We cover races and stadium events, and need a cable-suspended camera system that follows the action over spectators' heads.
Drones may not fly there, and cranes can't keep up.

1. Quantity: two systems a year. Aim for a build cost under 120,000 euros each, including their share of any tooling.
2. Track: a straight span of up to 1,000 m, covered at up to 19.5 m/s. 400 V three-phase is available at one end only. Each end offers M16 ground or mast anchors, set to your pattern.
3. Payload: up to 3.5 kg. The first camera is 64 x 64 x 50 mm with an E-mount lens 78 mm across and 110 mm long.
4. View: endless pan, tilt from 35 degrees up to 210 degrees down, roll 90 degrees each way, all at 130 degrees/s. The picture must hold steady at the long end of the zoom.
5. Live HD picture and remote control along the whole span, for two hours on one charge.
6. Ropes, and every fitting between a rope and its anchorage, must break at no less than ten times their working load. Bought lifting gear may instead work at up to half its rating.
7. If one rope fails, the travelling part stays up.
8. An emergency stop may reach 20 m/s². Nothing may come loose.
9. The travelling part weighs no more than 85 kg with its camera, and fits a case of 2.0 x 1.2 x 0.9 m inside.
10. It works in rain from -10 to 40 °C, and the picture mustn't fog.
11. We build special machines in small numbers. We mill, turn, weld, print plastics, rout and work sheet metal. Suppliers nearby offer casting, forging, moulding, extrusion, composite lay-up, circuit boards, rope work and coatings.

---

## What the span asks

The travelling part weighs about 80 kg with a full payload. A stop at 20 m/s² then pulls 80 x 20 = 1.6 kN. On the longest span, a haul rope running out and back adds perhaps 90 kg to accelerate, and the drive's rotors some 30 kg. Call it 200 kg in all. At 3 m/s² that needs 600 N, plus some 130 N for air drag and the slope near the ends.

## Where the motor goes, and how many ropes

| Choice | Taken | Loses, and why |
|---|---|---|
| Drive | Winch at the powered end, hauling a loop | Motor on board: 22 kW with gearbox and brake weighs 122 kg, over the whole mass limit |
| Hauling | Friction sheave of 500 mm | Drum: 1,000 m is 637 turns, or 5.1 m of drum in one layer |
| Track | Two guide ropes, 970 mm apart | One rope: the carriage swings, and a break drops it |
| Hull | Routed laminate and sheet | Moulded carbon: lighter, but only two systems a year would have to pay for its moulds |
| Housings | Printed nylon | Injection moulding: the same cost problem |
| Stabilising | Coarse axes outside, short-travel axes inside | Coarse axes alone: seal and slip ring friction reaches the picture |

Each guide rope is 12 mm aramid, set to 11 kN with the carriage in mid-span. There the carriage sags 785 N x 1,000 m / (4 x 22 kN) = 8.9 m, and the ropes' own weight adds to that.

The case sets the track width and wheelbase. A wheelbase of 1,460 mm and a hull of about 1,720 mm fit its length. The wheel units come to 1,035 mm across.

## Gripping the rope

The motor gives 70 N m at 3,000 rpm. Through 4:1 that is 280 N m, or 1.1 kN at the sheave, and 3,000 / 4 x π x 0.5 m = 19.6 m/s. Peak pull is 3.0 kN.

The loop is tensioned to 4.5 kN a strand. With friction of 0.4 over half a turn of rubber lining, it holds 9 kN x (3.5 - 1) / (3.5 + 1) = 5.0 kN before slipping when dry. In rain it holds less, so the wet grip must be measured and the braking set by it. The sheave's locking assembly carries 1,100 N m against 3.0 kN x 0.25 m = 750 N m. With the safety brake's 400 N m on top it is 1,150 N m, so the assembly must be stronger.

The sheaves lean 25 degrees. That brings the return strand 211 mm to one side and 453 mm above the hauled one, clear over the hull at the stations. On 1,000 m it sags 441 N x 1,000 m / (8 x 4.5 kN) = 12 m at rest and more in a stop, so its clearance there has to be worked out.

The return station rides on the guide ropes in plastic saddles. Its own chain hoist draws it back, so the loop and each guide rope are tensioned separately.

## Staying on the rope

Each grooved wheel has a pin and roller below it. The roller leaves 6.5 mm to the tyre's rim, and a 12 mm rope can't pass. If one rope breaks, the two wheels on the other carry 390 N each. I double that to 800 N for the drop. At the hull side this bends the 80 x 3 mm cross tube to 800 N x 295 mm / 13,500 mm³ = 17 MPa.

## Hanging the head

The head hangs on four rubber mounts in a folded cradle. In a stop, 450 N acts 217 mm below their tops. Over a 128 mm spacing, with the head's weight, each mount sees about 0.4 kN of its rated 0.9 kN. The opposite pair is pulled with 0.3 kN each, for which the supplier must rate them. Three rods through the cradle carry the haul loop's tension, so the hull doesn't.

## Five axes round one camera

From its back to the lens front the camera takes 175 mm, plus plugs. A ball of 310 mm holds it with its gimbals.

| Axis | Drive gives, rated / peak | What it must do (estimates) |
|---|---|---|
| Pan | 3.1 / 6.4 N m, motor through 18:126 teeth | 0.2 kg m²: 15 rad/s² at rated torque |
| Tilt | 1.4 / 2.3 N m, direct | 0.13 kg m²: 11 rad/s², full speed in 0.2 s |
| Fine pan, fine tilt | 0.3 / 0.57 N m, direct | 9 kg out of balance by 2 mm: 0.18 N m |
| Roll | 0.9 / 1.7 N m, direct | 5 kg off by 5 mm: 0.25 N m |

The fine axes move 4 degrees each way. They only work with a balanced payload, so a ring slides along the roll barrel round the lens and a brass weight sits opposite the gyro.

The pan shaft runs in two 40 x 62 mm bearings, 24 mm apart. Counting the whole head, the lower one sees 450 x 162 / 24 = 3.0 kN against 10 kN static.

## Materials and processes at two a year

Nothing gets a dedicated tool. That serves the cost aim and shapes the parts: flat plate, single-curved sheet, round turnings and milled frames, with printing mostly where the form is double-curved.

| Pieces | Material | Process |
|---|---|---|
| Hull sides, bulkheads, webs | Phenolic laminate, 6, 20 and 10 mm | Routed, dowelled, bonded |
| Deck, nose skins, hatches | Aluminium 5052, 1.5 mm | Laser cut; curved ones rolled |
| Cradle | 5052, 5 mm, with 10 mm cross plates | Laser cut, folded, welded |
| Cross tubes | 6061 | Sawn, drilled |
| Wheels and tyres | 7075, TPU | Turned, bonded |
| Yoke, tilt frame, gimbal ring | 6061 | Milled |
| Roll housing | 6061 | Turned, then milled |
| Pan shaft, pivot pins, stub axles | Stainless 303 | Turned |
| Yoke, ball and collar shells | PA12, painted | Powder printed |
| Station plates and cheeks | 6061, 20 mm | Laser cut, drilled, tapped; return cheeks also pocketed |
| Spreaders | 6063 box, 120 x 80 x 6 mm | Sawn, drilled |
| Sheave shafts and hubs | Steel C45, zinc plated | Turned; keyways milled |
| Saddles, keeper rollers | Acetal | Laser cut, turned |

## Bought parts

I buy the winch motor, gearbox, brake, hoists, ropes, bearings, frameless motors, encoders, slip rings, gyro, radios and batteries. At two a year none is worth designing.

## Power and picture without twisted leads

Two 25.6 V, 20 Ah packs sit in the hull. Supply, data and picture pass one slip ring in the pan shaft and another in the right tilt trunnion. Roll is limited, so its leads lie in flat spirals behind the camera. The ball is sealed. Two fans move air over both sides of a finned plate in its rear wall, and I estimate a 9 K rise at 25 W.

## Building and servicing

The head is built from the roll housing outwards, with the gimbal and tilt bearings pressed onto their pins and trunnions at the bench so that no balls carry the pressing force. Camera and lens go in from the rear before the ball closes. Then come cradle, hull and outer shells. On site the winch station is fixed first, followed by guide ropes and anchor plate, return station, carriage and haul loop. The collar and yoke shells come off with the head hanging. Hatches open over batteries and radios.

## Against the brief

- **Span and speed:** 19.6 m/s, met with a new sheave lining; 1.7 mm of wear brings it down to 19.5 m/s. The ropes are cut to the site, and the carriage stops 2.4 m from each station, or at least 2.4 + 9.5 = 11.9 m once the arresters below are fitted. Whether the hoists' 3 m take up the stretch of a 1,000 m span is to be tested; if not, they need longer chains.
- **Anchors:** six M16 at the return end, four at the winch. The worst one's pull must be worked out, and on a long span both ends raised by the sag.
- **Payload:** the named camera fits. 3.5 kg is to be tested; it depends on balance.
- **Pan, tilt and roll movement:** ranges met: pan is endless, and the stops lie 3 degrees beyond tilt's 35 and 210, and 4 beyond roll's 90. 130 degrees/s is what the drives are chosen for, to be tested with full payload.
- **Tilt view:** missed at the top. The housing's edge is 92 mm up and 158 mm out, so it crosses the lens axis at about 30 degrees, and enters a wide picture sooner. Along the ropes, the hull's nose blocks the axis from about 30 degrees too, and the haul line crosses it at smaller angles. Looking backwards, 30 degrees up, the edge lies almost on the lens axis and hides the upper part of the picture. For 35 degrees the edge must rise above 158 x tan 35° = 111 mm and the head hang lower; the haul line would still show. Is today's view enough?
- **Steady picture:** to be tested.
- **Radio range over 1,000 m:** to be tested.
- **Two hours:** met with warm packs: 1,024 Wh / 413 W at the head's full 15 A gives 2.5 h. At -10 °C the packs hold less, so that is to be tested.
- **Tenfold strength:** at 11 kN the guide ropes (130 / 11 = 11.8) and their eye bolts (11.4) pass, and the hoists work at 45% of rating. The tension is set with the carriage in mid-span, because it rises there. Set to 12 kN without the carriage, a long span would likely pass 12.3 kN, beyond which the hoists miss the mark, and 12.6 kN, beyond which the eye bolts do. 11 kN leaves room for gusts and bounce. **Missed** by the haul line in an emergency stop: near the winch the strand also has to stop half of the rope's 90 kg, so the spliced rope has 62 x 0.9 / (4.5 + 1.6 + 0.9) = 8.0 times, against 12.4 at rest, and its 50 kN shackle 7.1. The eye nuts on the cradle's outer rods then take 3.5 kN each. They are M16, commonly rated at 7 kN, so that is half; M12 ones, at 3.4 kN, would be overloaded. The M16 rods and bolts behind the spreaders are grade 10.9, with class 10 nuts on the rods: the worse one takes 13.3 kN and breaks at about 157 kN, 11.8 times, where a stainless one would break at 110 kN, 8.2 times. The return end's bolts screw into 20 mm of aluminium, whose thread may strip first; that has to be worked out, or steel bushes fitted. Missed too by the stressed aluminium: the spreaders reach about 44 MPa, and by estimate the return station's cheeks reach 35 MPa, and the anchor plate and the winch's rear frame 55 MPa or more, all short of tenfold. Rope terminals and load cells need suppliers' certificates. At the 85 kg limit, and with a 10 mm haul rope of some 90 x (10 / 8)² = 140 kg, a strand sees 4.5 + 1.7 + 1.4 = 7.6 kN. It needs that rope, with splices, shackles and load links that break above 76 kN, and bridles good for half of that each. The eye nuts then take 3.8 kN each, 54% of an M16 one's rating, so they and their rods must become M20, commonly rated at 12 kN. How all these fit has to be worked out: the sheave's groove is only 10 mm wide, and the winch's lower rope guide, which must open for a thicker splice, ends 0.5 mm below the spreader. The stressed aluminium must be thickened, which has to be worked out and adds weight.
- **One rope lost:** to be tested. The sums above hold for a level carriage, but it can roll over until it hangs below the other rope. Swinging down can load each wheel with 3 x 390 N = 1.2 kN, largely along its axle; keepers, axles and tubes must be sized for that before the test.
- **Stop at 20 m/s²:** the pan bearings are sized for it, the mounts so far only in compression, the haul fittings only once changed as above. A full test remains.
- **Mass:** 76 kg estimated, about 80 kg with full payload; the stronger haul line and keepers add to that. To be weighed.
- **Case:** met, about 1,720 x 1,035 x 785 mm in 2,000 x 1,200 x 900 mm.
- **Rain, temperature, fogging:** to be tested.
- **Cost:** not costed yet; it must be before release. Flat parts, printing and bought drives serve it.

Trade-offs, with the hazards among them still open:

- On 1,000 m the 400 N m safety brake alone gives 1.6 kN / 200 kg = 8 m/s², or 24 m to stop. The thicker haul rope makes that 250 kg and 30 m. The rope's end magnets must lie that far out, plus the brake's delay.
- The buffers take 1 kJ, an overrun at 3 m/s. That can mean 3² / (2 x 0.1 m) = 45 m/s² or more, which the head's mounts must be checked for. At full speed the carriage alone holds 15 kJ, so only the brakes can stop it. If the haul line breaks they can't either, so each end needs an arrester on the guide ropes for those 15 kJ, or 16 kJ at 85 kg, plus what the loop's tension adds if it parts on one side of the carriage only, which is still to be worked out. It will be at least 19.5² / (2 x 20) = 9.5 m long, which costs travel.
- The two stations look like 330 kg against my 280 kg budget, partly because of the 2.5 t hoists and solid winch cheeks.

The model that follows doesn't have the changes that are still open. The arresters, the tenfold strength, the sheave's grip and locking assembly, the head's mounts, the anchors' pull, the return strand's clearance, the sums for a lost rope and the costing hold up its release; the upward view waits for your answer.

design.py (build123d, millimetres) builds the pieces and their assembly, and ends with product, the parts list, where each made piece names the folder of its shop programs. Its other words: bodies: what moves as one, the first standing still; joins: how the copies of a body hold; joints: a tree, each at 0 in the pose drawn; stops: copies that meet at the end of a range; couples: gears, screws, belts and cables; cables: drawn only; order: each copy with the way it comes from, and how far; show: about six seconds of the product at work; stands: false if it is held, hung or bolted down; mounted: what a wall, door or bench holds; yearly: how many are made in a year; spec: the ratings, loads, sizes and flows of such a product; drives: what moves each axis; tools: tool points with their payload; unit: two parts of one bought reducer or screw. Part 1 of 5:

FILE: design.py
"""Cable camera: a carriage on two guide ropes, its five-axis stabilised head, and the two stations of its haul loop."""

from functools import cache
from math import acos, cos, degrees, hypot, pi, radians, sin, sqrt, tan

from build123d import *


# ---------------------------------------------------------------- Track
AXLE_Z = 1000  # the cross tubes over the ground
GAUGE, WHEELBASE = 970, 1460
ROPE_D, HAUL_D = 12, 8
SPAN_ENDS = (-3250, 4100)
HAUL_Z = -205

# ---------------------------------------------------------------- Hull
HULL_W, HULL_TOP, HULL_BOTTOM = 380, 75, -120
SIDE_T, SKIN_T, BULKHEAD_T, WEB_T = 6, 1.5, 20, 10
HULL_IN = HULL_W - 2 * SIDE_T
SIDE_TOP, SIDE_BOTTOM = HULL_TOP - SKIN_T, HULL_BOTTOM + SKIN_T
BULKHEAD_Y = 512
SKIN_Y = BULKHEAD_Y - BULKHEAD_T / 2
NOSE_FLAT, NOSE_BREAK, NOSE_R = 30, 4, 16
NOSE_TOP = [(1200, -10), (290, -22)]  # radius, angle
NOSE_BELLY = [(260, -26), (700, -16)]
BULKHEAD_WINDOW, BULKHEAD_WINDOW_X, BULKHEAD_WEB = (140, 124), 84, 4  # in the end bulkheads a web closes each window
BULKHEAD_Z, GLANDS_X, GLAND_Z = (SIDE_TOP + SIDE_BOTTOM) / 2, (50, 98, 128), 15  # power on one side, signals on the other
WAIST, WEB_ARCS = 442, [(3500, -6), (520, -20), (280, -44)]
EAR_W, EAR_TIP = 30, 6
ANGLE_LEG, ANGLE_T = 15, 2
CLEAT_FROM, CLEAT_L, END_CLEAT_L, RAIL_L = 12, 488, 150, 323
DOWEL, DOWEL_HOLE, DOWELS_Z, WEB_DOWEL_Y = (5, 30), 5.1, (25, -45), 256  # bonded dowels through the panels place bulkheads, ears and webs
DOWEL_END, DOWEL_FIT = (DOWEL[1] - SIDE_T) / 2, -0.02  # how far they stand out; the hole for a pressed one
HATCH_W, HATCH_LAP, HATCH_R = 330, 20, 10
FOAM_T, GASKET_T, HATCH_SPACER_D = 3, 2, 8  # a foam gasket, free and squeezed
MID_HATCH_L, MID_HATCH_Y = 338, 181
END_HATCH_L, END_HATCH_AT = 188, 102  # its middle, along the nose's first arc
HATCH_EDGE_Y = (HATCH_W - HATCH_LAP) / 2
MID_HATCH_SCREWS = [((MID_HATCH_L - HATCH_LAP) / 2, y) for y in (-110, 0, 110)] + [(x, s * HATCH_EDGE_Y) for x in (-120, 40) for s in (-1, 1)]
END_HATCH_SCREWS = [(s * (END_HATCH_L - HATCH_LAP) / 2, y) for s in (-1, 1) for y in (-110, 0, 110)] + [(0, s * HATCH_EDGE_Y) for s in (-1, 1)]
RUB_L, RUB_BASE, RUB_TIP, RUB_T, RUB_SCREWS = 110, 350, 180, 3, (-165, 0, 165)
VENT_AT, LEAD_AT, AERIAL_AT, STUB_AERIAL_X = (612, 36), (812, 0), (200, -82), 252
FITTING_D, POWER_GLAND_D, FITTING_PITCH, FITTING_L, FITTING_PLAY = 12, 16, 1.5, 12, 0.3

# Trays and what they carry
TRAY_T, TRAY_R, TRAY_FLANGE = 2, 2, 26
SEAT_DEEP, SEAT_PLAY, SEAT_RELIEF = 3, 0.4, 9  # each tray stands on the ledges of two pockets in the panels
TRAY_H, TRAY_L = TRAY_FLANGE + TRAY_R + TRAY_T, HULL_IN + 2 * SEAT_DEEP - 0.2
TRAY_FOLD = [TRAY_FLANGE, (TRAY_R, 90), TRAY_L - 2 * (TRAY_R + TRAY_T), (TRAY_R, 90), TRAY_FLANGE]
TRAY_START = (-TRAY_L / 2, TRAY_H)
BATTERY, BATTERY_Y, BATTERY_Z, BATTERY_TRAY_W = (210, 170, 120), 185, -70, 270
STOP_L, STRAP_W, STRAP_FOOT, STRAP_SCREW_X = 340, 40, 26, 124
STOP_FOLD, STOP_PLAY = [20, (TRAY_R, 90), 14, (TRAY_R, 30), 14], GASKET_T  # the flare leads a pack in from 8 aside, between two strips of foam
PAD_L, PAD_T, STRAP_ROOM = 180, 6, BATTERY[2] + 4  # the foam pad is squeezed by a third
STRAP_RISE = STRAP_ROOM - 2 * TRAY_R - TRAY_T
STRAP_FOLD = [STRAP_FOOT, (TRAY_R, 90), STRAP_RISE, (TRAY_R, -90), BATTERY[0] + 1 - 2 * TRAY_R, (TRAY_R, -90), STRAP_RISE, (TRAY_R, 90), STRAP_FOOT]
STRAP_START = (-(BATTERY[0] + 1) / 2 - TRAY_R - TRAY_T - STRAP_FOOT, 0)
END_TRAY_Y, END_TRAY_Z, END_TRAY_W = 625, -45, 130
UNIT_X, UNIT_EAR_Y, UNIT_EAR_T, UNIT_DEEP, UNIT_PITCH, UNIT_PLUG_L = 75, 55, 3, 94, 22, 12
UNIT_SIZES = [(110, 40, 5), (110, 45, 4), (130, 70, 3)]  # width, height, plugs on top: receiver, transmitter, junction unit
PATCH, PATCH_Y = (80, 80, 12), 250
POWER_BOARD, POWER_BOARD_X, POWER_HOLES, POWER_LIFT = (130, 100), -68, (120, 90), 10
POWER_PLUGS = {"battery 1": (-44, -42), "battery 2": (-18, -42), "head": (42, -42), "video": (-40, 43), "radio": (-20, 43), "switch": (20, 43), "stop": (40, 43)}
BOARD_T = 1.6

# ---------------------------------------------------------------- Cross tubes and wheel units
TUBE_D, TUBE_WALL, TUBE_END = 80, 3, 466
COLLAR_D, COLLAR_PCD = 108, 95
COLLAR = [(TUBE_D / 2 + 0.1, 0, 0.5), (COLLAR_D / 2, 0, 0.5), (COLLAR_D / 2, 18), (45, 29), (45, 33, 1), (TUBE_D / 2 + 0.1, 33, 0.5)]
EYE_BOLTS_X, KEEPER_DROP = (389, 448), 97
SLEEVE_D, SLEEVE_BORE, SLEEVE_SEAT, EYE_D, EYE_W = 16, 10.5, 34, 20, 12
UPPER_SLEEVE_L, LOWER_SLEEVE_L = 34, 40  # a nut on each sleeve sets the eye in line with the keeper plate
PLUG_X, PLUG_R, PLUG_BORE = 374, TUBE_D / 2 - TUBE_WALL - 0.1, 60
PLUG_FLOOR, PLUG_LIP, PLUG_L, AXLE_SEAT = 84, TUBE_END - PLUG_X, 99, 21
PLUG = [(PLUG_BORE / 2, 0, 0.5), (PLUG_R, 0, 1), (PLUG_R, PLUG_LIP), (TUBE_D / 2, PLUG_LIP), (TUBE_D / 2, PLUG_LIP + 2, 0.5), (13, PLUG_LIP + 2),
        (13, PLUG_L, 0.3), (AXLE_SEAT / 2, PLUG_L, 0.3), (AXLE_SEAT / 2, PLUG_FLOOR, 0.5), (PLUG_BORE / 2, PLUG_FLOOR)]
WHEEL_BEARING, WHEEL_SEAT = (20, 42, 12), 41.98  # 6004; its outer ring turns under the load, so the aluminium hub is bored N7
AXLE_HEAD, AXLE_L = 3.5, 54
STUB_AXLE = [(0, 0), (13, 0, 0.5), (13, AXLE_HEAD), (AXLE_SEAT / 2 + 0.02, AXLE_HEAD), (AXLE_SEAT / 2 + 0.02, 17.5), (10, 18), (10, AXLE_L, 0.5), (0, AXLE_L)]
WHEEL_D, GROOVE_D, GROOVE_R, TYRE_W, TYRE_SEAT = 165, 150, 6.5, 22, 140
ROPE_Z = -(GROOVE_D + ROPE_D) / 2
DISC_T, WHEEL_HOLES, WHEEL_HOLE_D, WHEEL_HOLE_PCD = 12, 16, 15, 102
TYRE_LIPS, TYRE_BOND = (62, 68), 0.1  # the polyurethane tyre is sprung over the primed rim, which lies between its two lips, and is bonded all round
WHEEL = [(18.5, -14, 0.3), (27, -14, 1), (27, -DISC_T / 2), (TYRE_SEAT / 2, -DISC_T / 2, 0.5), (TYRE_SEAT / 2, DISC_T / 2, 0.5), (27, DISC_T / 2),
         (27, 16.5, 1), (WHEEL_SEAT / 2, 16.5, 0.5), (WHEEL_SEAT / 2, -12), (18.5, -12)]
WHEEL_CLIP = (44.5, 12, 2)  # groove for DIN 472 42: diameter, place, width
TYRE = [(TYRE_LIPS[0], -TYRE_W / 2, 0.5), (WHEEL_D / 2, -TYRE_W / 2, 1), (WHEEL_D / 2, TYRE_W / 2, 1), (TYRE_LIPS[1], TYRE_W / 2, 2), (TYRE_LIPS[1], -DISC_T / 2), (TYRE_LIPS[0], -DISC_T / 2)]
TYRE_GROOVE = (TYRE_SEAT + 2 * TYRE_BOND, -DISC_T / 2, DISC_T + TYRE_BOND)  # diameter, place, width
KEEPER_X, KEEPER_T, KEEPER_HUB_R, KEEPER_KNEE, KEEPER_TOE = 503, 6, 25, (52, -46), (14, -110)
KEEPER_SLOT = (22, -58, 34, 12, 50)  # x, y, length, width, angle
AXLE_SPACER = [(10.1, 0, 0.3), (13, 0, 0.3), (13, 6, 0.3), (10.1, 6, 0.3)]
AXLE_CAP = [(4.25, 0, 0.3), (18, 0, 0.3), (18, 4, 1.5), (4.25, 4, 0.3)]
ROLLER_L = KEEPER_X - EYE_BOLTS_X[1] - EYE_W / 2 - 1
KEEPER_ROLLER = [(5.15, 0, 0.3), (8, 0, 0.5), (8, ROLLER_L, 0.5), (5.15, ROLLER_L, 0.3)]
UPPER_SLEEVE, LOWER_SLEEVE = ([(SLEEVE_BORE / 2, 0, 0.3), (SLEEVE_D / 2 - 0.05, 0, 0.5), (SLEEVE_D / 2 - 0.05, n, 0.5), (SLEEVE_BORE / 2, n, 0.3)]
                              for n in (UPPER_SLEEVE_L, LOWER_SLEEVE_L))

# ---------------------------------------------------------------- Head bracket
CRADLE_T, CRADLE_R, CRADLE_Z, CRADLE_SLOPE = 5, 8, -270, 58
CRADLE_FLOOR, CRADLE_HOLE = (192, 200), 150
LUG_Y, LUG_W, LUG_TOP, LUG_BOLT_Z = 160, 44, -78, -98
LEG_L = (HULL_W / 2 - CRADLE_R - CRADLE_FLOOR[0] / 2) / cos(radians(CRADLE_SLOPE))
LUG_L = LUG_TOP - CRADLE_Z - CRADLE_R - CRADLE_T - LEG_L * sin(radians(CRADLE_SLOPE))
CRADLE_FOLD = [CRADLE_FLOOR[0] / 2, (CRADLE_R, CRADLE_SLOPE), LEG_L, (CRADLE_R, 90 - CRADLE_SLOPE), LUG_L]  # from the middle outward
LEG_CROTCH, LEG_HOLES = (62, 22), [(40, 52, 30), (104, 116, 22), (132, 137, 16)]  # up the leg, across, diameter
CROSS_Y, CROSS_T, CROSS_H, CROSS_DIP = 90, 10, 98, 82
TIES_X, TIE_D = (-75, 0, 75), 16
TIE_L, TIE_SLEEVE = 2 * (CROSS_Y + CROSS_T + TIE_D), (22, 2)  # the rods carry the loop's 4.5 kN through the bracket
ISOLATOR_AT, ISOLATOR_D, ISOLATOR_H = (76, 64), 40, 30
HEAD_RING, HEAD_RING_T, HEAD_RING_RECESS = (184, 164), 8, 3
TETHER_AT = (-40, 64)

# Haul terminations
EYE_NUT, BRIDLE_EYE, MASTER_RING = (24.5, 7), (13, 3), (24, 5)  # ring radius, wire radius
STROP_EYE, THIMBLE = (21, 7), (24, 6)  # stainless tube thimbles, round the strop's rope of 10 and the haul rope
EYE_NUT_RISE, MASTER_Y, BRIDLE_FAN = 30.5, 920, 36
STROP_L, STROP_PLAIT, LINK_L, LINK_REACH = 785, 300, 225, 20
JAW, JAW_PIN, MASTER_PIN = (16, 9, 13, 22), 12, 37  # gap, cheek, radius and depth of the jaws that open the line; a thimble has at least 2 of play beside it and before it
STROP_BITE, THIMBLE_BITE = (r - wire - JAW_PIN / 2 - 0.05 for r, wire in (STROP_EYE, THIMBLE))  # from an eye's middle to its pin's
STROP_Y = MASTER_Y + MASTER_PIN + STROP_BITE
LINK_Y = STROP_Y + STROP_L + STROP_BITE + LINK_REACH
THIMBLE_Y = LINK_Y + LINK_L + LINK_REACH + THIMBLE_BITE
SPLICE_D, SPLICE_L = 11, 72 * HAUL_D  # a locked eye splice with its tail buried and tapered keeps nine tenths of the rope's strength
THROAT, THROAT_SPIGOT = (22, 60), (16, 20)  # the thimble's collar and the spigot beyond it: diameter, length
STRIKER_D, STRIKER_L, STRIKER_NOSE = 44, 85, (30, 18, 18)  # its nose's two diameters and length; the nose leads the flange onto the buffer's face
STRIKER = [(THROAT_SPIGOT[0] / 2 + 0.05, 0, 0.5), (THROAT[0] / 2, 0, 0.5), (THROAT[0] / 2, STRIKER_L - 18), (STRIKER_D / 2, STRIKER_L - 8), (STRIKER_D / 2, STRIKER_L, 1),
           (STRIKER_NOSE[0] / 2, STRIKER_L), (STRIKER_NOSE[1] / 2, STRIKER_L + STRIKER_NOSE[2]), (SPLICE_D / 2 + 1, STRIKER_L + STRIKER_NOSE[2], 1),
           (SPLICE_D / 2 + 1, THROAT_SPIGOT[1] + 1), (THROAT_SPIGOT[0] / 2 + 0.05, THROAT_SPIGOT[1] + 1)]
HAUL_END, WHIPPING_Y = THIMBLE_Y + SPLICE_L, 2222

# ---------------------------------------------------------------- Head; heights are from the centre of the ball
HEAD_DROP, PAN_POSE, TILT_POSE = 530, -10, 11
PAN_RANGE, TILT_RANGE, FINE_RANGE, ROLL_RANGE = None, (-210, 35), (-4, 4), (-90, 90)
BALL_R, BALL_HALF, BALL_WALL = 155, 110, 3
SNOUT_R, WINDOW_AT, WINDOW_CANT, WINDOW_D = 108, 113, 7, 196
GLASS_D, GLASS_T, WINDOW_LIP = 206, 4, 2.5  # the glass goes in from inside, behind the shell's lip
GLASS_BACK = WINDOW_LIP + GASKET_T + GLASS_T
BEZEL_WALL, BEZEL_PCD, BEZEL_DEEP, BEZEL_BOSS = 3, 222, 30, 9
BALL_VENT, BALL_VENT_D = (-50, -40), 5  # in the flat side, under the yoke's cheek
BALL_SCREWS = [(18, z) for z in (-55, 55)]  # reached with the yoke's shells off and the lens turned down
YOKE_ROWS = [(-120, 104, 92), (-100, 129, 114), (-75, 150, 132), (-50, 164, 144), (-25, 171, 150), (0, 173.5, 153), (25, 173, 155),
             (50, 171, 157), (75, 168, 158), (100, 164, 158), (125, 159, 157)]  # height, half width, half depth
YOKE_WALL, YOKE_CROWN, YOKE_MOUTH_R = 2.5, 14, 131
UPSTAND_TOP, UPSTAND_GAP, SEAM, SEAM_FOAM = 141, 2, 1, 1.5  # the mouth rises inside the cover's skirt; the seam's foam, squeezed and free
HOOD_R, HOOD_HALF, HOOD_Z, HOOD_CORNER, HOOD_WALL = 169, 111.5, 92, 50, 2.2
SHELL_SCREWS = [(140, 63), (134, -63)]
DRAIN_D, DRAIN_AT = 4, (8, -107)  # from the seam, height: rain that passes the tilt seal leaves at the foot of each cheek, behind the ball
PORTS, PORT_SINK = [(39, 14), (27, 4)], 2.5  # angle from the tilt axis, height
CHEEK_SPOTS, CROWN_SPOT, CHEEK_SINK, CHEEK_BOSS = [(30, 99), (17, 81), (21, 9)], (39, 115), 0.8, (8, 9)  # angle from the tilt axis, height; these screws blank the fixings of a rain hood
COVER_R, COVER_T, COVER_TOP, COVER_BOTTOM, COVER_BEVEL, COVER_BEND = 134, 3, 248, 127, 16, 10
COVER_STEP, SKIRT_FROM, SKIRT_R = (88, 3), 152, YOKE_MOUTH_R + YOKE_WALL + UPSTAND_GAP  # radius and drop of the step in its top
RIB_PITCH, RIB_W, RIB_H, RIB_TOP, BEAD_Z = 15, 3, 1.2, 222, 186
COVER_SEAM = 30  # the halves part under two ribs, and draw off sideways with the head on the carriage
SOCKET_Z, SOCKET_ANGLES, SOCKET_D, SOCKET_BOSS = 190, (172, 188), (14, 18), (27, 6)  # video and power: neither plug goes onto the other's socket
NECK_D, NECK_TOP, NECK_PCD, NECK_SPIGOT = 130, 295, 112, 101

# Pan drive
YOKE_DEEP, ARM_IN, ARM_OUT, ARM_FOOT, BRIDGE_Z, BRIDGE_TOP = 70, 114.5, 126, -69, 178, 188
YOKE_HALF = [(0, BRIDGE_Z), (68, BRIDGE_Z, 12), (ARM_IN, 132, 12), (ARM_IN, ARM_FOOT, 2), (140, ARM_FOOT, 2), (140, -57, 2), (ARM_OUT, -57, 11), (ARM_OUT, 57, 11),
             (146, 57, 2), (146, 69, 2), (ARM_OUT, 69, 11), (ARM_OUT, 122, 12), (122, 140, 12), (74, BRIDGE_TOP, 12), (0, BRIDGE_TOP)]
MODULE, GEAR_TEETH, PINION_TEETH, GEAR_T, BACKLASH = 1.25, 126, 18, 8, 0.06
PAN_CENTRES = MODULE * (GEAR_TEETH + PINION_TEETH) / 2
PAN_BEARING, PAN_BEARINGS_Z, PAN_PCD = (40, 62, 12), (210, 234), 56
PAN_GAP, PAN_SHOULDERS = PAN_BEARINGS_Z[1] - PAN_BEARINGS_Z[0] - PAN_BEARING[2], (22.5, 28.5)  # radii of what touches the inner and the outer rings
PAN_FLANGE_Z, PAN_FLANGE_TOP, PAN_THREAD = BRIDGE_TOP + GEAR_T, 201, (247, 259)
PAN_SHAFT = [(13, 184, 1), (19.98, 184, 0.5), (19.98, PAN_FLANGE_Z), (34, PAN_FLANGE_Z, 0.5), (34, PAN_FLANGE_TOP, 0.5), (PAN_SHOULDERS[0], PAN_FLANGE_TOP), (PAN_SHOULDERS[0], PAN_BEARINGS_Z[0]),
             (20, PAN_BEARINGS_Z[0]), (20, PAN_THREAD[1], 1), (17.98, PAN_THREAD[1]), (17.98, 266, 0.3), (13, 266, 0.5)]
PAN_NUT_HOLES = (4, 3.5, 48.5, 4)  # for a face spanner: count, diameter, circle, depth
PAN_NUT = [(20.2, 0), (PAN_SHOULDERS[0], 0), (PAN_SHOULDERS[0], 5), (28, 5, 0.5), (28, 12, 0.5), (20, 12), (20, 3), (20.2, 3)]
PAN_GEAR = [(20, 0, 0.3), (MODULE * (GEAR_TEETH / 2 + 1), 0), (MODULE * (GEAR_TEETH / 2 + 1), GEAR_T), (20, GEAR_T, 0.3)]
GEAR_WINDOWS = (8, 25, 108)  # count, diameter, circle
PINION = [(3, 0, 0.3), (MODULE * (PINION_TEETH / 2 + 1), 0), (MODULE * (PINION_TEETH / 2 + 1), GEAR_T), (7.5, GEAR_T), (7.5, 14.5, 0.3), (3, 14.5, 0.3)]
PINION_Z, PINION_SCREW_Z = BRIDGE_TOP + 1, 11.2
DECK_Z, DECK_T, DECK_HOLE, DECK_PCD, DECK_NOTCH, MOTOR_PCD = 204, 6, 72, 104, (98, 50), 34
DECK_TOP, DECK_R = DECK_Z + DECK_T, COVER_R - COVER_T - 0.3
SLIP_Z, SLIP_T, SLIP_PCD, SLIP_PLATE_PCD, NECK_ROOM = 267, 3, 35, 80, 96
NECK = [(PAN_SHOULDERS[1], 207, 0.3), (DECK_HOLE / 2 - 0.15, 207, 0.5), (DECK_HOLE / 2 - 0.15, DECK_TOP), (NECK_D / 2, DECK_TOP, 0.5), (NECK_D / 2, NECK_TOP, 1), (NECK_SPIGOT / 2 - 0.05, NECK_TOP),
        (NECK_SPIGOT / 2 - 0.05, NECK_TOP + 2.5, 0.5), (NECK_ROOM / 2, NECK_TOP + 2.5, 0.3), (NECK_ROOM / 2, SLIP_Z), (34.02, SLIP_Z, 0.5), (34.02, PAN_THREAD[1]), (32, PAN_THREAD[1]), (32, 252),
        (PAN_BEARING[1] / 2, 252, 0.5), (PAN_BEARING[1] / 2, PAN_BEARINGS_Z[0]), (PAN_SHOULDERS[1], PAN_BEARINGS_Z[0])]
NECK_CLIP = (65, PAN_BEARINGS_Z[1] + PAN_BEARING[2], 2.15)  # groove for DIN 472 62
NECK_WAY_R, NECK_WAY_Z, NECK_WAY_D, NECK_WAY_L = 42, 228, (12, 16), 26
PAN_SPACER = [(PAN_SHOULDERS[1], 0, 0.3), (30.9, 0, 0.3), (30.9, PAN_GAP, 0.3), (PAN_SHOULDERS[1], PAN_GAP, 0.3)]
INNER_SPACER = [(20.1, 0, 0.8), (PAN_SHOULDERS[0], 0, 0.3), (PAN_SHOULDERS[0], 4), (28.2, 4, 0.5), (28.2, PAN_GAP - 4, 0.5), (PAN_SHOULDERS[0], PAN_GAP - 4),
                (PAN_SHOULDERS[0], PAN_GAP, 0.3), (20.1, PAN_GAP, 0.8)]  # its collar centres it in the outer spacer until the shaft is in
FUSE_BLOCK, FUSE_ANGLE, FUSE_R, EAR_T = (44, 30, 18), 240, 97, 3

# Tilt drive
TILT_BEARING, TILT_BEARING_X, TILT_LIP = (35, 47, 7), 116, 43  # 6807
TILT_FIT = 0.02  # the bearing's seat is H7: the outer ring slides in, and is shut in between the lip and the motor cup's spigot
CUP_SCREW, CUP_FLOOR, CUP_SEAT, CUP_L, CUP_R = 22.5, 4, 7, 30, (42.52, 45.5)
MOTOR_CUP = [(21.5, -3, 0.3), (23.45, -3, 0.3), (23.45, 0), (CUP_R[1], 0, 0.5), (CUP_R[1], CUP_L, 0.5), (CUP_R[0], CUP_L, 0.5), (CUP_R[0], CUP_SEAT), (40, CUP_SEAT), (40, CUP_FLOOR), (21.5, CUP_FLOOR)]
TRUNNION_X, TRUNNION_SEAT, TRUNNION_L, TRUNNION_R = 105, 28, 48, 25.98
TILT_RING, TILT_RING_X, TILT_RING_ROTOR = (16, 30), 116, (8, 10)  # the slip ring in the right trunnion, so that no lead twists; its rotor's diameter, and how far that stands out
TRUNNION = [(7, 0, 1), (17.5, 0, 0.5), (17.5, 18), (19.2, 18), (19.2, 25.5), (27.5, 25.5, 0.3), (27.5, TRUNNION_SEAT, 0.3), (TRUNNION_R, TRUNNION_SEAT), (TRUNNION_R, TRUNNION_L, 0.5),
            (18, TRUNNION_L, 1), (18, TRUNNION_SEAT), (TILT_RING[0] / 2 + 0.02, TRUNNION_SEAT, 0.5), (TILT_RING[0] / 2 + 0.02, TILT_RING_X - TRUNNION_X), (7, TILT_RING_X - TRUNNION_X)]
TRUNNION_SCREWS = [(s * 4.6, t * 12.7) for s in (-1, 1) for t in (-1, 1)]
TILT_BOARD_Z, TILT_SEAL_D, GROMMET_X, GROMMET_L, GROMMET_HOLES, COUPLER = 96, 52, 106, 9, ((-2, 4), (2.5, 3)), (30, 36, 14)
TILT_PIN_X, TILT_STOP_X, TILT_STOP_T = 148, 150, 8
TILT_PIN, TILT_OVER = (6, 8, 10, 12), 3  # the pin's thread and its length, its sleeve and its height; it meets the stop 3 degrees past the range
RING_ARM_T, RING_ARM_SCREW, RING_ARM_HOLE = 2, (6, -32), 12
TILT_PIN_ANGLE, TILT_STOP_HALF = 90 + sum(TILT_RANGE) / 2, 180 - (TILT_RANGE[1] - TILT_RANGE[0]) / 2 - TILT_OVER

# Inner gimbal
RING_DEEP = 60
FRAME_OUT, FRAME_IN, FRAME_R, FRAME_WAY, FRAME_BORE = (107, 107), (93, 87), (30, 16), (89, 11), 14
GIMBAL_OUT, GIMBAL_IN, GIMBAL_R = (87, 84), (67, 70), (45, 32)
PIVOT_BEARING, PIVOT_MOTOR = (15, 24, 5), (30, 50, 12)  # 6802
PIVOT_POCKET, PIVOT_SEAT, PIVOT_LIP, PIVOT_SINK = 12.5, 18.5, 21, 33  # depths from the outer face; the lip's diameter
PIVOT_HOLE, PIVOT_FIT = 13, 0.02  # the pin's hole; the bearing's seat is H7, so that the outer ring slides in as the pin is pressed
PIVOT_PIN = [(4, 0, 0.5), (PIVOT_HOLE / 2 + 0.02, 0, 0.5), (PIVOT_HOLE / 2 + 0.02, 10), (7.504, 10, 0.3), (7.504, 19.5), (8.75, 19.5), (8.75, 21), (14.98, 21, 0.3), (14.98, 32.5, 0.5), (4, 32.5, 0.5)]
SERVO_BOARD, SERVO_HOLE_Y, SERVO_LIFT, SERVO_X, PAN_BOARD_R = (44, 56), 23.5, 4, 50, 93
SERVO_PLUGS = {"bus": (-16, -11), "motor": (17.5, -11), "encoder": (17.5, 11), "next": (-16, 11), "fans": (18, 23)}
PLUG_H = {"bus": 17.5, "next": 17.5, "motor": 10, "encoder": 8, "fans": 8}  # mated: Micro-Fit, XH, PH
FINE_PAN_STOP, FINE_TILT_STOP, BUSH_L = (35, 11, 16), (12, 16, 20), 8  # place, bore and diameter of the rubber bush that a dowel meets at 4.9 degrees

# Roll stage and payload, along the lens axis
ROLL_BEARING, ROLL_MOTOR = (90, 106, 8), (90, 116, 12)
ROLL_R, ROLL_HALF, ROLL_PCD, ROLL_MOTOR_Z = 64, 30, 117, -22
ROLL_SEAT_R, ROLL_FACE = 53.02, ROLL_HALF - 0.2  # the thin bearing slides into its seat and stands proud of the face, so that the retainer clamps its outer ring
ROLL_HOUSING = [(58.02, -ROLL_HALF, 0.5), (ROLL_R, -ROLL_HALF, 0.5), (ROLL_R, ROLL_FACE, 0.5), (ROLL_SEAT_R, ROLL_FACE, 0.5), (ROLL_SEAT_R, 22), (51, 22), (51, -10), (58.02, -10)]
RETAINER_T, BARREL_END, BARREL_FLANGE, BARREL_FRONT, BARREL_R, BARREL_PCD = 3, -40, 43, 80, (40, 48), 85
BARREL = [(BARREL_R[0], BARREL_END, 0.3), (44.98, BARREL_END, 0.3), (44.98, ROLL_HALF), (BARREL_R[1], ROLL_HALF), (BARREL_R[1], BARREL_FLANGE, 0.5),
          (45, BARREL_FLANGE), (45, BARREL_FRONT, 0.5), (BARREL_R[0], BARREL_FRONT, 0.5)]
ROLL_DOWEL, ROLL_DOWEL_Z, ROLL_PIN, ROLL_OVER = (4, 24), 38.5, (4, 10, 8, 10), 10  # with the pins 10 degrees past the range, the dowel meets them 4 degrees past it
LEAD_SLOT, LEAD_SLOT_ANGLE = (8, 14), 225  # for the leads of stator and encoder, open to the rear
ROLL_SLEEVE = [(45.05, 0, 0.3), (47.5, 0, 0.3), (47.5, 32, 0.3), (45.05, 32, 0.3)]
BARREL_SCREW_ANGLES = (20, 160, 200, 340)
PLATE_T, PLATE_R, PLATE_EARS, CAMERA_SCREW = 5, 48, (56, 148), 26
GYRO_Y, GYRO_SCREW_X = 56, 18
TRIM = (52, 34, 20)
CAMERA, CAMERA_THROAT, CAMERA_PLUG_X, MOUNT_D = (64, 64, 50), (62, 15), 14, 46.1  # the throat ends in an E mount
LENS_D, LENS_L = 78, 110  # an 18-105 power zoom: its drives lie inside, it keeps its length, and it ends 20 short of the window
LOOPS_Y = (97.5, 102, 106)  # behind the ball's centre: the spirals of the gyro's lead, the camera's and the coax
BALANCE_D, BALANCE_L, BALANCE_AT = 126, 16, 54  # the ring slides 10 each way along the barrel until the payload balances
BALANCE_RING = [(45.1, 0, 0.5), (BALANCE_D / 2, 0, 1), (BALANCE_D / 2, BALANCE_L, 1), (45.1, BALANCE_L, 0.5)]

# Cooling: the ball stays sealed; one fan drives its air through the inner fins of a heat sink, another outside air through the outer ones, and 25 W stand 9 K over ambient
SINK_AT, SINK_D, SINK_T, SINK_HOLE, SINK_PCD, SINK_BOSS, SINK_PIP = 132, 162, 3, 136, 150, (9, 12), 6
FINS, FIN_T, FIN_GAP, FIN_H, FIN_L = 19, 1.5, 2.5, 12, 108
FIN_FIELD, FAN, FAN_SCREW_X, FAN_SEAT, FAN_POST = FINS * (FIN_T + FIN_GAP) - FIN_GAP, (70, 10), 43.5, 6, 10  # a fan's holes are 61.5 square
FAN_LEAD_AT, FAN_LEAD_HOLE = (-52, 26), 6

# ---------------------------------------------------------------- Stations
SHEAVE_D, SHEAVE_LEAN, SHEAVE_RIM, SHEAVE_T, CORE_T = 500, 25, 530, 5, 10
CORE_D = 468  # a rubber lining round it gives the rope its grip
SHEAVE_WINDOWS, RIM_BOLTS, RIM_PCD, HUB_PCD, HUB_D = (6, 120, 280), 6, 450, 125, 100
SHAFT_D, KEY, KEY_DEPTH, HUB_HALF = 40, (12, 8), 5, 33  # DIN 6885 A 12 x 8
HUB_LOCK, HUB_LOCK_Z = (SHAFT_D, 65, 45), -17  # a keyless locking assembly of 1100 N m takes the reversing torque without play
HUB_FLANGE_Z, KEYWAY_TO = CORE_T / 2 + SHEAVE_T, SHAFT_D / 2 + 3.3
HUB = [(SHAFT_D / 2 + 0.02, -HUB_HALF, 1), (HUB_D / 2 - 0.15, -HUB_HALF, 1), (HUB_D / 2 - 0.15, HUB_FLANGE_Z), (75, HUB_FLANGE_Z, 0.5), (75, 24, 1), (HUB_D / 2, 24), (HUB_D / 2, HUB_HALF, 1),
       (HUB_LOCK[1] / 2, HUB_HALF, 1), (HUB_LOCK[1] / 2, HUB_LOCK_Z), (SHAFT_D / 2 + 0.02, HUB_LOCK_Z, 0.5)]
SHAFT_R, UNIT_RING_D = SHAFT_D / 2, 53
DRIVE_SHAFT = [(0, -225), (9.98, -225, 1), (9.98, -185), (SHAFT_R, -185, 1), (SHAFT_R, 203, 1), (0, 203)]
RETURN_SHAFT = [(0, -95), (SHAFT_R, -95, 1), (SHAFT_R, 95, 1), (0, 95)]
DRIVE_KEY, BRAKE_KEY = (153, 90), (-146, 56)  # place and length of each pair: the gearbox's bear 40 MPa at rated torque and 107 at peak, the brake's 101
PLATE, CHEEK, CHEEK_IN = 20, (280, 600), 85
CHEEK_HOLE, CHEEK_SCREWS_X, UNIT_BOLT, DRIVE_BOLT, MOTOR_BOLT = 70, (-110, 0, 110), 51, 84, 88  # UCF208: holes of 16 for M14, 102 square
CHEEK_POCKET, CHEEK_POCKET_PITCH, CHEEK_FLOOR = (76, 200, 10), (82, 336), 3  # the return station hangs on the ropes, so its cheeks are pocketed inside; the floors keep its guard closed
SHEAVE_X, SHEAVE_Z = SHEAVE_D / 2 * sin(radians(SHEAVE_LEAN)), HAUL_Z + SHEAVE_D / 2 * cos(radians(SHEAVE_LEAN))
END_PLATE = [(36, 297, 12), (180, 297, 12), (180, 70, 30)]  # and the same turned half round; it closes the guards' ends
STATION_L, STRAND_HOLE = CHEEK[1] + 2 * PLATE, 24
CHEEK_OUT, GEARBOX_L, BRAKE_L, BOX_X, BOX_SCREW = CHEEK_IN + PLATE, 190, 82, -380, 70
BRAKE_ROOM = (12, 42)  # the disc is clamped between the armature and the brake's own steel flange, which keeps it off the aluminium cheek
BRAKE_DISC = [(20, 0), (35, 0), (35, BRAKE_ROOM[0]), (90, BRAKE_ROOM[0]), (90, BRAKE_ROOM[1] - 1), (35, BRAKE_ROOM[1] - 1), (35, 70), (20, 70)]
# Two sleeved rods, clear of gearbox and brake, take the guide ropes' pull from the winch's spreader to the anchored frame, so that it loads no station screw
BEAM, BEAM_WALL, BEAM_L, BEAM_BOLTS_X, PACKER_W, PACKER_T = (120, 80), 6, 1060, (-240, 370), 60, 20
BEAM_OUT, BEAM_ROD, BEAM_WASHER, FRAME_SINK = PACKER_T + BEAM[0], 825, (17, 30, 3), 22.4
ROD_SINK, ROD_BUSH_D, ROD_BUSH_L = (36, 6), 24, 30  # one frame's counterbores centre the sleeves, the other's take the flanges of steel bushes; 14 of plate bears a rod's 13.3 kN
ROD_BUSH = [(0, 0), (ROD_BUSH_D / 2 - 0.3, 0, 0.5), (ROD_BUSH_D / 2 - 0.3, ROD_BUSH_L - PLATE - 1), (ROD_BUSH_D / 2 + 0.02, ROD_BUSH_L - PLATE), (ROD_BUSH_D / 2 + 0.02, ROD_BUSH_L - ROD_SINK[1]),
            (ROD_SINK[0] / 2 - 0.25, ROD_BUSH_L - ROD_SINK[1]), (ROD_SINK[0] / 2 - 0.25, ROD_BUSH_L, 0.5), (0, ROD_BUSH_L)]
BEAM_SLEEVE = (35, 3, CHEEK[1] + ROD_SINK[1])
ANCHOR_Z, ANCHOR_EDGE, STAND_W, STAND_LEG = 60, 30, 900, 50  # the site's anchors stand so far above and below the beam bolts, and to each side of the haul loop's eye
HOIST_L, EYE_OUT, ANCHOR_EYE_OUT, RETURN_EYE_OUT, RIG_EYE, FORK, RIG_PIN = 620, 40, 60, 34, (32, 17), (18, 9, 18, 20), 16  # DIN 444 M16; the fork's gap, cheek, radius and depth
HOIST_BODY, HOIST_BODY_AT = (150, 144), 155  # diameter and width; from the nearer pin
ROPE_NUT = (RIG_PIN, 24, 16)  # ISO 7719: a rope hangs on this one nut, so it has the full height
GUIDE_ROPE_Y = (SPAN_ENDS[0] - STATION_L - RETURN_EYE_OUT - HOIST_L - ANCHOR_EYE_OUT + BEAM_OUT + EYE_OUT, SPAN_ENDS[1] - BEAM_OUT - HOIST_L - EYE_OUT)  # its two pins
WING, WING_SLOT, SADDLE, SADDLE_SCREW = (70, 56), 24, (70, 50, 10), (22, 20)  # the return station rides on the guide ropes
GUIDE_SIDE, GUIDE_L, GUIDE_SCREW, PULLEY_D, PULLEY_W, GUIDE_GAP = 125, 90, 50, 70, 16, SPLICE_D + 1  # a splice passes between a guide's pulleys
BUFFER_D, BUFFER_L, BUFFER_BORE = 100, 106, 32  # the rope clears its bore up to 4.4 degrees off level, and fingers stay 150 from the pulleys
MARK_D, MARK_L, MARK_TIP = 18, 100, HUB_FLANGE_Z + 3  # a mark switch ends 3 off the sheave's flange, where a magnet of 4 x 12 in the rope gives it 4 mT
MARK_OUT = MARK_TIP + MARK_L - CHEEK_OUT
GUARD_L, GUARD_H, GUARD_FOOT, GUARD_SLOPE, GUARD_SCREW_Y = CHEEK[1] - 4, (SHEAVE_RIM - CHEEK[0]) / 2 + 10, 18, 65, 220
GUARD_LEG = (GUARD_H - (2 * TRAY_R + TRAY_T) * (1 - cos(radians(GUARD_SLOPE)))) / sin(radians(GUARD_SLOPE))
GUARD_TOP = 2 * (CHEEK_OUT - GUARD_FOOT - (2 * TRAY_R + TRAY_T) * sin(radians(GUARD_SLOPE)) - GUARD_LEG * cos(radians(GUARD_SLOPE)))
GUARD_FOLD = [GUARD_FOOT, (TRAY_R, GUARD_SLOPE), GUARD_LEG, (TRAY_R, -GUARD_SLOPE), GUARD_TOP, (TRAY_R, -GUARD_SLOPE), GUARD_LEG, (TRAY_R, GUARD_SLOPE), GUARD_FOOT]
BUFFER_REACH = GUIDE_L + BUFFER_L + THIMBLE_Y + THROAT[1] + STRIKER_L
TRAVEL = (SPAN_ENDS[0] + BUFFER_REACH, SPAN_ENDS[1] - BUFFER_REACH)  # from buffer to buffer

PITCH = {3: 0.5, 4: 0.7, 5: 0.8, 6: 1, 8: 1.25, 10: 1.5, 12: 1.75, 14: 2, 16: 2}
CLEAR = {3: 3.4, 4: 4.5, 5: 5.5, 6: 6.6, 8: 9, 10: 11, 12: 13.5, 16: 17.5}
CLINCH, TAPPING_PILOT = {4: (5.4, 7.9), 5: (6.4, 8.7)}, 2.2
FLIP = Rot(180, 0, 0)
UP, DOWN = (Align.CENTER, Align.CENTER, Align.MIN), (Align.CENTER, Align.CENTER, Align.MAX)


# ================================================================ Sketches and patterns
def frame(origin, z=(0, 0, 1), x=None):
    return Location(Plane(origin, x_dir=x, z_dir=z))


def circle_of(count, pcd, z=0, start=0):
    return [Pos(pcd / 2 * cos(radians(start + k * 360 / count)), pcd / 2 * sin(radians(start + k * 360 / count)), z) for k in range(count)]


def square_of(x, y, z=0):
    return [Pos(s * x, t * y, z) for s in (-1, 1) for t in (-1, 1)]


def flipped(places):
    return [p * FLIP for p in places]


def within(frames, places):
    return [f * p for f in frames for p in places]


def up(frames, z, x=0, y=0):
    return [f * Pos(x, y, z) for f in frames]


def drill(places, d, depth):
    with Locations(*places):
        Cylinder(d / 2, depth, align=DOWN, mode=Mode.SUBTRACT)


def tap_blind(places, d, depth):
    drill(places, d, depth)
    drill(places, round(d - PITCH[d] + 0.01, 1), depth + 3 * PITCH[d])


def lead_in(places, d, size=0.5):
    with Locations(*places):
        Cone(d / 2, d / 2 + size, size, align=DOWN, mode=Mode.SUBTRACT)


def chamfered(profile):
    """A lathe profile of (radius, z) or (radius, z, chamfer), with its chamfers drawn out."""
    out = []
    for before, here, after in zip(profile[-1:] + profile[:-1], profile, profile[1:] + profile[:1]):
        corner = Vector(*here[:2])
        ends = [corner + (Vector(*p[:2]) - corner).normalized() * here[2] for p in (before, after)] if len(here) > 2 else [corner]
        out += [(p.X, p.Y) for p in ends]
    return out


def half_section(profile):
    with BuildSketch(Plane.XZ) as sketch:
        Polygon(*chamfered(profile), align=None)
    return sketch.sketch


def rounded(corners):
    """A flat outline of (x, y) or (x, y, corner radius)."""
    with BuildSketch() as sketch:
        Polygon(*[c[:2] for c in corners], align=None)
        for c in corners:
            if len(c) > 2:
                fillet(sketch.vertices().sort_by_distance((*c[:2], 0))[0], c[2])
    return sketch.sketch


def walk(moves, t=0, start=(0, 0), heading=0, lift=0):
    """Points and headings along the underside of a sheet t thick, or lift above it. A move is a length, or (inner radius, angle)."""
    x, y, out = *start, []
    for move in [0, *moves]:
        if isinstance(move, tuple):
            r = move[0] + t if move[1] > 0 else -move[0]
            a, b = radians(heading), radians(heading + move[1])
            x, y, heading = x + r * (sin(b) - sin(a)), y - r * (cos(b) - cos(a)), heading + move[1]
        else:
            x, y = x + move * cos(radians(heading)), y + move * sin(radians(heading))
        out.append(((x - lift * sin(radians(heading)), y + lift * cos(radians(heading))), heading))
    return out


def path(moves, *how):
    stops = walk(moves, *how)
    return [Edge.make_tangent_arc(a, (cos(radians(h)), sin(radians(h))), b) if isinstance(move, tuple) else Edge.make_line(a, b)
            for move, (a, h), (b, _) in zip(moves, stops, stops[1:])]


def sheet_section(moves, t, start=(0, 0), heading=0):
    with BuildSketch(Plane.XZ) as sketch:
        with BuildLine():
            under, over = path(moves, t, start, heading), path(moves, t, start, heading, t)
            add(under + over)
            Line(under[0] @ 0, over[0] @ 0)
            Line(under[-1] @ 1, over[-1] @ 1)
        make_face()
    return sketch.sketch


def on_crown(r, along, across=0, lift=0):
    """A place on a rolled sheet whose underside has radius r and its crown at the origin."""
    return Pos(0, across, -r) * Rot(0, degrees(along / r), 0) * Pos(0, 0, r + lift)


def joggle(offset, r, t, angle):
    """The moves that set a sheet over by offset, and the length that they take."""
    bends, a = 2 * r + t, radians(abs(angle))
    straight = (offset - bends * (1 - cos(a))) / sin(a)
    return [(r, angle), straight, (r, -angle)], bends * sin(a) + straight * cos(a)


def nose_moves():
    """Round the nose from the top of the end bulkhead to its foot; the two straights beside the tip close the outline."""
    tip = -180 - sum(a for _, a in NOSE_TOP + NOSE_BELLY)
    moves = lambda a, b: [NOSE_FLAT, NOSE_TOP[0], NOSE_BREAK, NOSE_TOP[1], a, (NOSE_R, tip), b, NOSE_BELLY[0], NOSE_BREAK, NOSE_BELLY[1], NOSE_FLAT]
    stops = walk(moves(0, 0))
    dx, dz = -stops[-1][0][0], SIDE_BOTTOM - SIDE_TOP - stops[-1][0][1]
    p, q = radians(stops[4][1]), radians(stops[6][1])
    return moves((dx * sin(q) - dz * cos(q)) / sin(q - p), (dz * cos(p) - dx * sin(p)) / sin(q - p))

def spur_outline(teeth):
    """Involute teeth of 20 degrees, the first on +x."""
    pitch = MODULE * teeth / 2
    base, tip, root = pitch * cos(radians(20)), pitch + MODULE, pitch - 1.25 * MODULE
    involute = lambda r: tan(acos(min(base / r, 1))) - acos(min(base / r, 1))
    half = lambda r: (pi * MODULE / 2 - BACKLASH) / (2 * pitch) + involute(pitch) - involute(r)
    foot = max(base, root)
    with BuildSketch() as sketch:
        with BuildLine():
            edges = []
            for k in range(teeth):
                at = lambda r, side, n=k: (r * cos(2 * pi * n / teeth + side * half(r)), r * sin(2 * pi * n / teeth + side * half(r)))
                for side in (-1, 1):
                    edges.append(Edge.make_three_point_arc(at(foot, side), at(pitch, side), at(tip, side)))
                    edges += [Edge.make_line(at(root, side), at(foot, side))] if foot > root else []
                edges.append(Edge.make_three_point_arc(at(tip, -1), at(tip, 0), at(tip, 1)))
                edges.append(Edge.make_line(at(root, 1), at(root, -1, k + 1)))
            add(edges)
        make_face()
    return sketch.sketch


NOSE = nose_moves()
CROWN_R = NOSE_TOP[0][0]
CROWN = Pos(NOSE_FLAT, 0, 0) * on_crown(CROWN_R, END_HATCH_AT)  # the end hatch's middle, on the skin's underside
END_HATCH_SPOTS = [on_crown(CROWN_R, x, y) for x, y in END_HATCH_SCREWS]
COLLAR_SCREWS = circle_of(4, COLLAR_PCD, start=45)
POWER_POSTS = [Pos(s * POWER_HOLES[0] / 2, t * POWER_HOLES[1] / 2) for s in (-1, 0, 1) for t in (-1, 1)]
UNIT_EARS = [Pos(0, s * UNIT_EAR_Y) for s in (-1, 1)]
SERVO_POSTS = [Pos(0, s * SERVO_HOLE_Y) for s in (-1, 1)]
SIDEWAYS = [frame((0, 0, 0), (s, 0, 0), (0, s, 0)) for s in (1, -1)]  # z outward, y up: right, left
UPRIGHT = [Location(), Rot(0, 180, 0)]
FORWARD = frame((0, 0, 0), (0, -1, 0), (1, 0, 0))  # z along the lens, y up
WINDOW = FORWARD * Pos(0, 0, WINDOW_AT) * Rot(-WINDOW_CANT, 0, 0)
PAN_MOTOR_AT, PAN_BOARD_AT = Pos(0, PAN_CENTRES), Pos(PAN_BOARD_R, 0, DECK_TOP)
TILT_BOARD_AT, COUPLER_AT = (frame((s * ARM_OUT, 0, TILT_BOARD_Z), (s, 0, 0), (0, 0, 1)) for s in (-1, 1))  # the tall plugs low, where the shell is wide
BALL_BOARDS_AT = [f * Rot(0, 0, a) * Pos(SERVO_X, 0, FRAME_OUT[1]) for f in UPRIGHT for a in (0, 180)]  # the tall plugs inboard, where the ball is high
FUSES_AT = Rot(0, 0, FUSE_ANGLE) * Pos(FUSE_R, 0) * Rot(0, 0, 90)
RADIAL = lambda angle, r, z: Rot(0, 0, angle) * frame((r, 0, z), (1, 0, 0), (0, 1, 0))
COVER_HALVES = [Rot(0, 0, COVER_SEAM + a) for a in (0, 180)]  # with the sockets; over the fuses and the pan board
COVER_SCREW_ANGLES = [RIB_PITCH * k for k in (0.5, 4.5, 7.5, 11.5)]
COVER_SCREWS = lambda r, z: [RADIAL(a, r, z) for a in COVER_SCREW_ANGLES]
BALL_SCREW_SPOTS = [Pos(s * y, z) for s in (-1, 1) for y, z in BALL_SCREWS]
BARREL_SCREWS = [Pos(BARREL_PCD / 2 * cos(radians(a)), BARREL_PCD / 2 * sin(radians(a))) for a in BARREL_SCREW_ANGLES]
LEAN = frame((0, 0, 0), (-cos(radians(SHEAVE_LEAN)), 0, sin(radians(SHEAVE_LEAN))), (sin(radians(SHEAVE_LEAN)), 0, cos(radians(SHEAVE_LEAN))))
CHEEK_SCREWS = [Pos(p.X, p.Z) for p in ((LEAN * Pos(x, 0, t * (CHEEK_IN + PLATE / 2))).position for x in CHEEK_SCREWS_X for t in (-1, 1))]
GUARD_SCREWS = square_of(CHEEK_IN + PLATE / 2, GUARD_SCREW_Y, TRAY_T)
ROPES_AT = Pos(-SHEAVE_X, ROPE_Z - SHEAVE_Z)  # on an end plate: midway between the guide ropes
STRANDS = [Pos(s * SHEAVE_X, s * (SHEAVE_Z - HAUL_Z)) for s in (-1, 1)]  # lower, upper
BEAM_BOLTS, ANCHOR_HOLES = [Pos(x, 0) for x in BEAM_BOLTS_X], [Pos(x, s * ANCHOR_Z) for x in BEAM_BOLTS_X for s in (-1, 1)]
EYE_ANCHORS = [Pos(s * ANCHOR_Z, 0) for s in (-1, 1)]
SADDLES, SADDLE_SCREWS = [ROPES_AT * f * Pos(GAUGE / 2, 0) for f in UPRIGHT], [Pos(s * SADDLE_SCREW[0], SADDLE_SCREW[1]) for s in (-1, 1)]
EARTH_SPOT, MARK_SPOT = Pos(-200, -35), Pos(0, SHEAVE_D / 2)
ROD_SEATS, FRAME_SCREWS = flipped(up(within([ROPES_AT], BEAM_BOLTS), -PLATE / 2)), flipped(up(CHEEK_SCREWS, -PLATE / 2))
GLAND_SEAT = lambda x: Pos(x, GLAND_Z - BULKHEAD_Z, BULKHEAD_WEB - BULKHEAD_T / 2)
POWER_GLANDS, SIGNAL_GLANDS = ([GLAND_SEAT(s * x) for x in GLANDS_X] for s in (-1, 1))
TETHER_SPOTS = [Pos(TETHER_AT[0], s * TETHER_AT[1]) for s in (-1, 1)]
RING_SCREWS = [RADIAL(a, UNIT_RING_D / 2, 8) for a in (60, 300)]
BALANCE_SCREWS = [RADIAL(a, BALANCE_D / 2, BALANCE_L / 2) for a in (30, 150, 270)]
LENS_SCREWS, ROLL_DOWEL_AT = [RADIAL(a, BARREL_R[1], ROLL_DOWEL_Z) for a in (30, 150, 270)], RADIAL(90, BARREL_R[1], ROLL_DOWEL_Z)
ROLL_PINS = [Rot(0, 0, 90 + s * (ROLL_RANGE[1] + ROLL_OVER)) * Pos(ROLL_PCD / 2, 0) for s in (-1, 1)]
FINE_PAN_SPOT, FINE_TILT_SPOT = Pos(FINE_PAN_STOP[0], 0), Pos(0, -FINE_TILT_STOP[0])
FINE_TILT_SEAT, TILT_PIN_SEAT = RADIAL(90, ROLL_R, FINE_TILT_STOP[0]), RADIAL(TILT_PIN_ANGLE, TRUNNION_R, TILT_PIN_X - TRUNNION_X)
TILT_STOP_SCREWS = [RADIAL(270 + a, CUP_R[1], 0) for a in (-25, 25)]
RING_ARM_SCREWS = [Pos(s * RING_ARM_SCREW[0], RING_ARM_SCREW[1]) for s in (-1, 1)]
BEZEL_SCREWS = flipped(circle_of(4, BEZEL_PCD, -BEZEL_DEEP, 45))
BALL_VENT_AT = SIDEWAYS[0] * Pos(*BALL_VENT, BALL_HALF)
SINK_SEAT, SINK_SCREWS, FAN_SCREWS = FORWARD * Pos(0, 0, SINK_AT), circle_of(6, SINK_PCD, 0, 30), circle_of(2, 2 * FAN_SCREW_X)
FAN_SEATS = [Pos(0, 0, SINK_T + FIN_H), Pos(0, 0, -FIN_H) * UPRIGHT[1]]  # on the heat sink: outside, inside
DOWEL_SPOTS = [Pos(k * BULKHEAD_Y, z) for k in (-1, 0, 1) for z in DOWELS_Z] + [Pos(s * WEB_DOWEL_Y, 0) for s in (-1, 1)]


# ================================================================ Hull
TRAY_SEATS = [(Pos(s * y, z + (TRAY_H + SEAT_PLAY) / 2), w + SEAT_PLAY, TRAY_H + SEAT_PLAY)
              for s in (-1, 1) for y, z, w in ((BATTERY_Y, BATTERY_Z, BATTERY_TRAY_W), (END_TRAY_Y, END_TRAY_Z, END_TRAY_W))]


def side_panel(aerial):
    """Its inner face is on top."""
    with BuildPart() as part:
        with BuildSketch():
            with BuildLine():
                add(path([SKIN_Y, *NOSE, SKIN_Y], 0, (0, SIDE_TOP)))
                mirror(about=Plane.YZ)
            make_face()
        extrude(amount=SIDE_T)
        with BuildSketch(Plane.XY.offset(SIDE_T)):
            for place, length, high in TRAY_SEATS:
                with Locations(place):
                    Rectangle(length, high)
                    with GridLocations(length, high, 2, 2):
                        Circle(SEAT_RELIEF / 2)
        extrude(amount=-SEAT_DEEP, mode=Mode.SUBTRACT)
        tubes = [Pos(s * WHEELBASE / 2, 0, SIDE_T) for s in (-1, 1)]
        drill(tubes, TUBE_D + 0.4, SIDE_T)
        drill(within(tubes, COLLAR_SCREWS), CLEAR[5], SIDE_T)
        drill(up(DOWEL_SPOTS, SIDE_T), DOWEL_HOLE, SIDE_T)
        drill([Pos(s * LUG_Y, LUG_BOLT_Z, SIDE_T) for s in (-1, 1)], CLEAR[10], SIDE_T)
        drill([Pos(s * y, z, SIDE_T) for s in (-1, 1) for y, z in (VENT_AT, LEAD_AT)] + [Pos(-AERIAL_AT[0], AERIAL_AT[1], SIDE_T)] * aerial, FITTING_D + FITTING_PLAY, SIDE_T)
    return part.part


def make_right_panel():
    return side_panel(True)


def make_left_panel():
    return side_panel(False)


def bulkhead(closed):
    with BuildPart() as part:
        Box(HULL_IN, SIDE_TOP - SIDE_BOTTOM, BULKHEAD_T)
        with BuildSketch(Plane.XY.offset(BULKHEAD_T / 2)):
            with GridLocations(2 * BULKHEAD_WINDOW_X, 0, 2, 1):
                RectangleRounded(*BULKHEAD_WINDOW, 25)
        extrude(amount=BULKHEAD_WEB * closed - BULKHEAD_T, mode=Mode.SUBTRACT)
        drill([frame((s * HULL_IN / 2, z - BULKHEAD_Z, 0), (s, 0, 0)) for s in (-1, 1) for z in DOWELS_Z], DOWEL_HOLE, DOWEL_END + 1)
        if closed:
            drill(POWER_GLANDS, POWER_GLAND_D + FITTING_PLAY, BULKHEAD_WEB)
            drill(SIGNAL_GLANDS, FITTING_D + FITTING_PLAY, BULKHEAD_WEB)
            tap_blind([frame((x, (SIDE_BOTTOM - SIDE_TOP) / 2, 0), (0, -1, 0)) for x in RUB_SCREWS], 5, 14)
    return part.part


def make_mid_bulkhead():
    return bulkhead(False)


def make_end_bulkhead():
    return bulkhead(True)


def make_web():
    tube, collar = (WHEELBASE - TUBE_D) / 2, (WHEELBASE - COLLAR_D) / 2 - 1
    with BuildPart() as part:
        with BuildSketch() as sketch:
            with BuildLine():
                edge = path(WEB_ARCS, 0, ((WAIST - HULL_W) / 2, 0), 90)
                add(edge)
                Polyline(edge[-1] @ 1, ((edge[-1] @ 1).X, tube), (40, tube), (22, collar), (0, collar), (0, 0))
                mirror(about=Plane.XZ)
            make_face()
            fillet([v for v in sketch.vertices() if abs(v.X - 22) < 0.01], 8)
        extrude(amount=WEB_T / 2, both=True)
        drill([frame((0, s * WEB_DOWEL_Y, 0), (-1, 0, 0)) for s in (-1, 1)], DOWEL_HOLE, 2 * DOWEL_END + 1)
    return part.part


def ear(height, dowel):
    with BuildPart() as part:
        with BuildSketch():
            with BuildLine():
                Polyline((EAR_TIP, height), (0, height), (0, 0), (EAR_W, 0))
                TangentArc((EAR_W, 0), (EAR_TIP, height), tangent=(0, 1))
            make_face()
        extrude(amount=BULKHEAD_T / 2, both=True)
        drill([frame((0, dowel, 0), (-1, 0, 0))], DOWEL_HOLE, DOWEL_END + 1)
    return part.part


def make_upper_ear():
    return ear(SIDE_TOP - WEB_T / 2, DOWELS_Z[0] - WEB_T / 2)


def make_lower_ear():
    return ear(-SIDE_BOTTOM - WEB_T / 2, -DOWELS_Z[1] - WEB_T / 2)


def angle_bar(length):
    with BuildPart() as part:
        with BuildSketch():
            Polygon((0, 0), (ANGLE_LEG, 0), (ANGLE_LEG, ANGLE_T), (ANGLE_T, ANGLE_T), (ANGLE_T, ANGLE_LEG), (0, ANGLE_LEG), align=None)
        extrude(amount=length / 2, both=True)
    return part.part


def make_web_cleat():
    return angle_bar(CLEAT_L)


def make_end_cleat():
    return angle_bar(END_CLEAT_L)


def make_edge_rail():
    return angle_bar(RAIL_L)
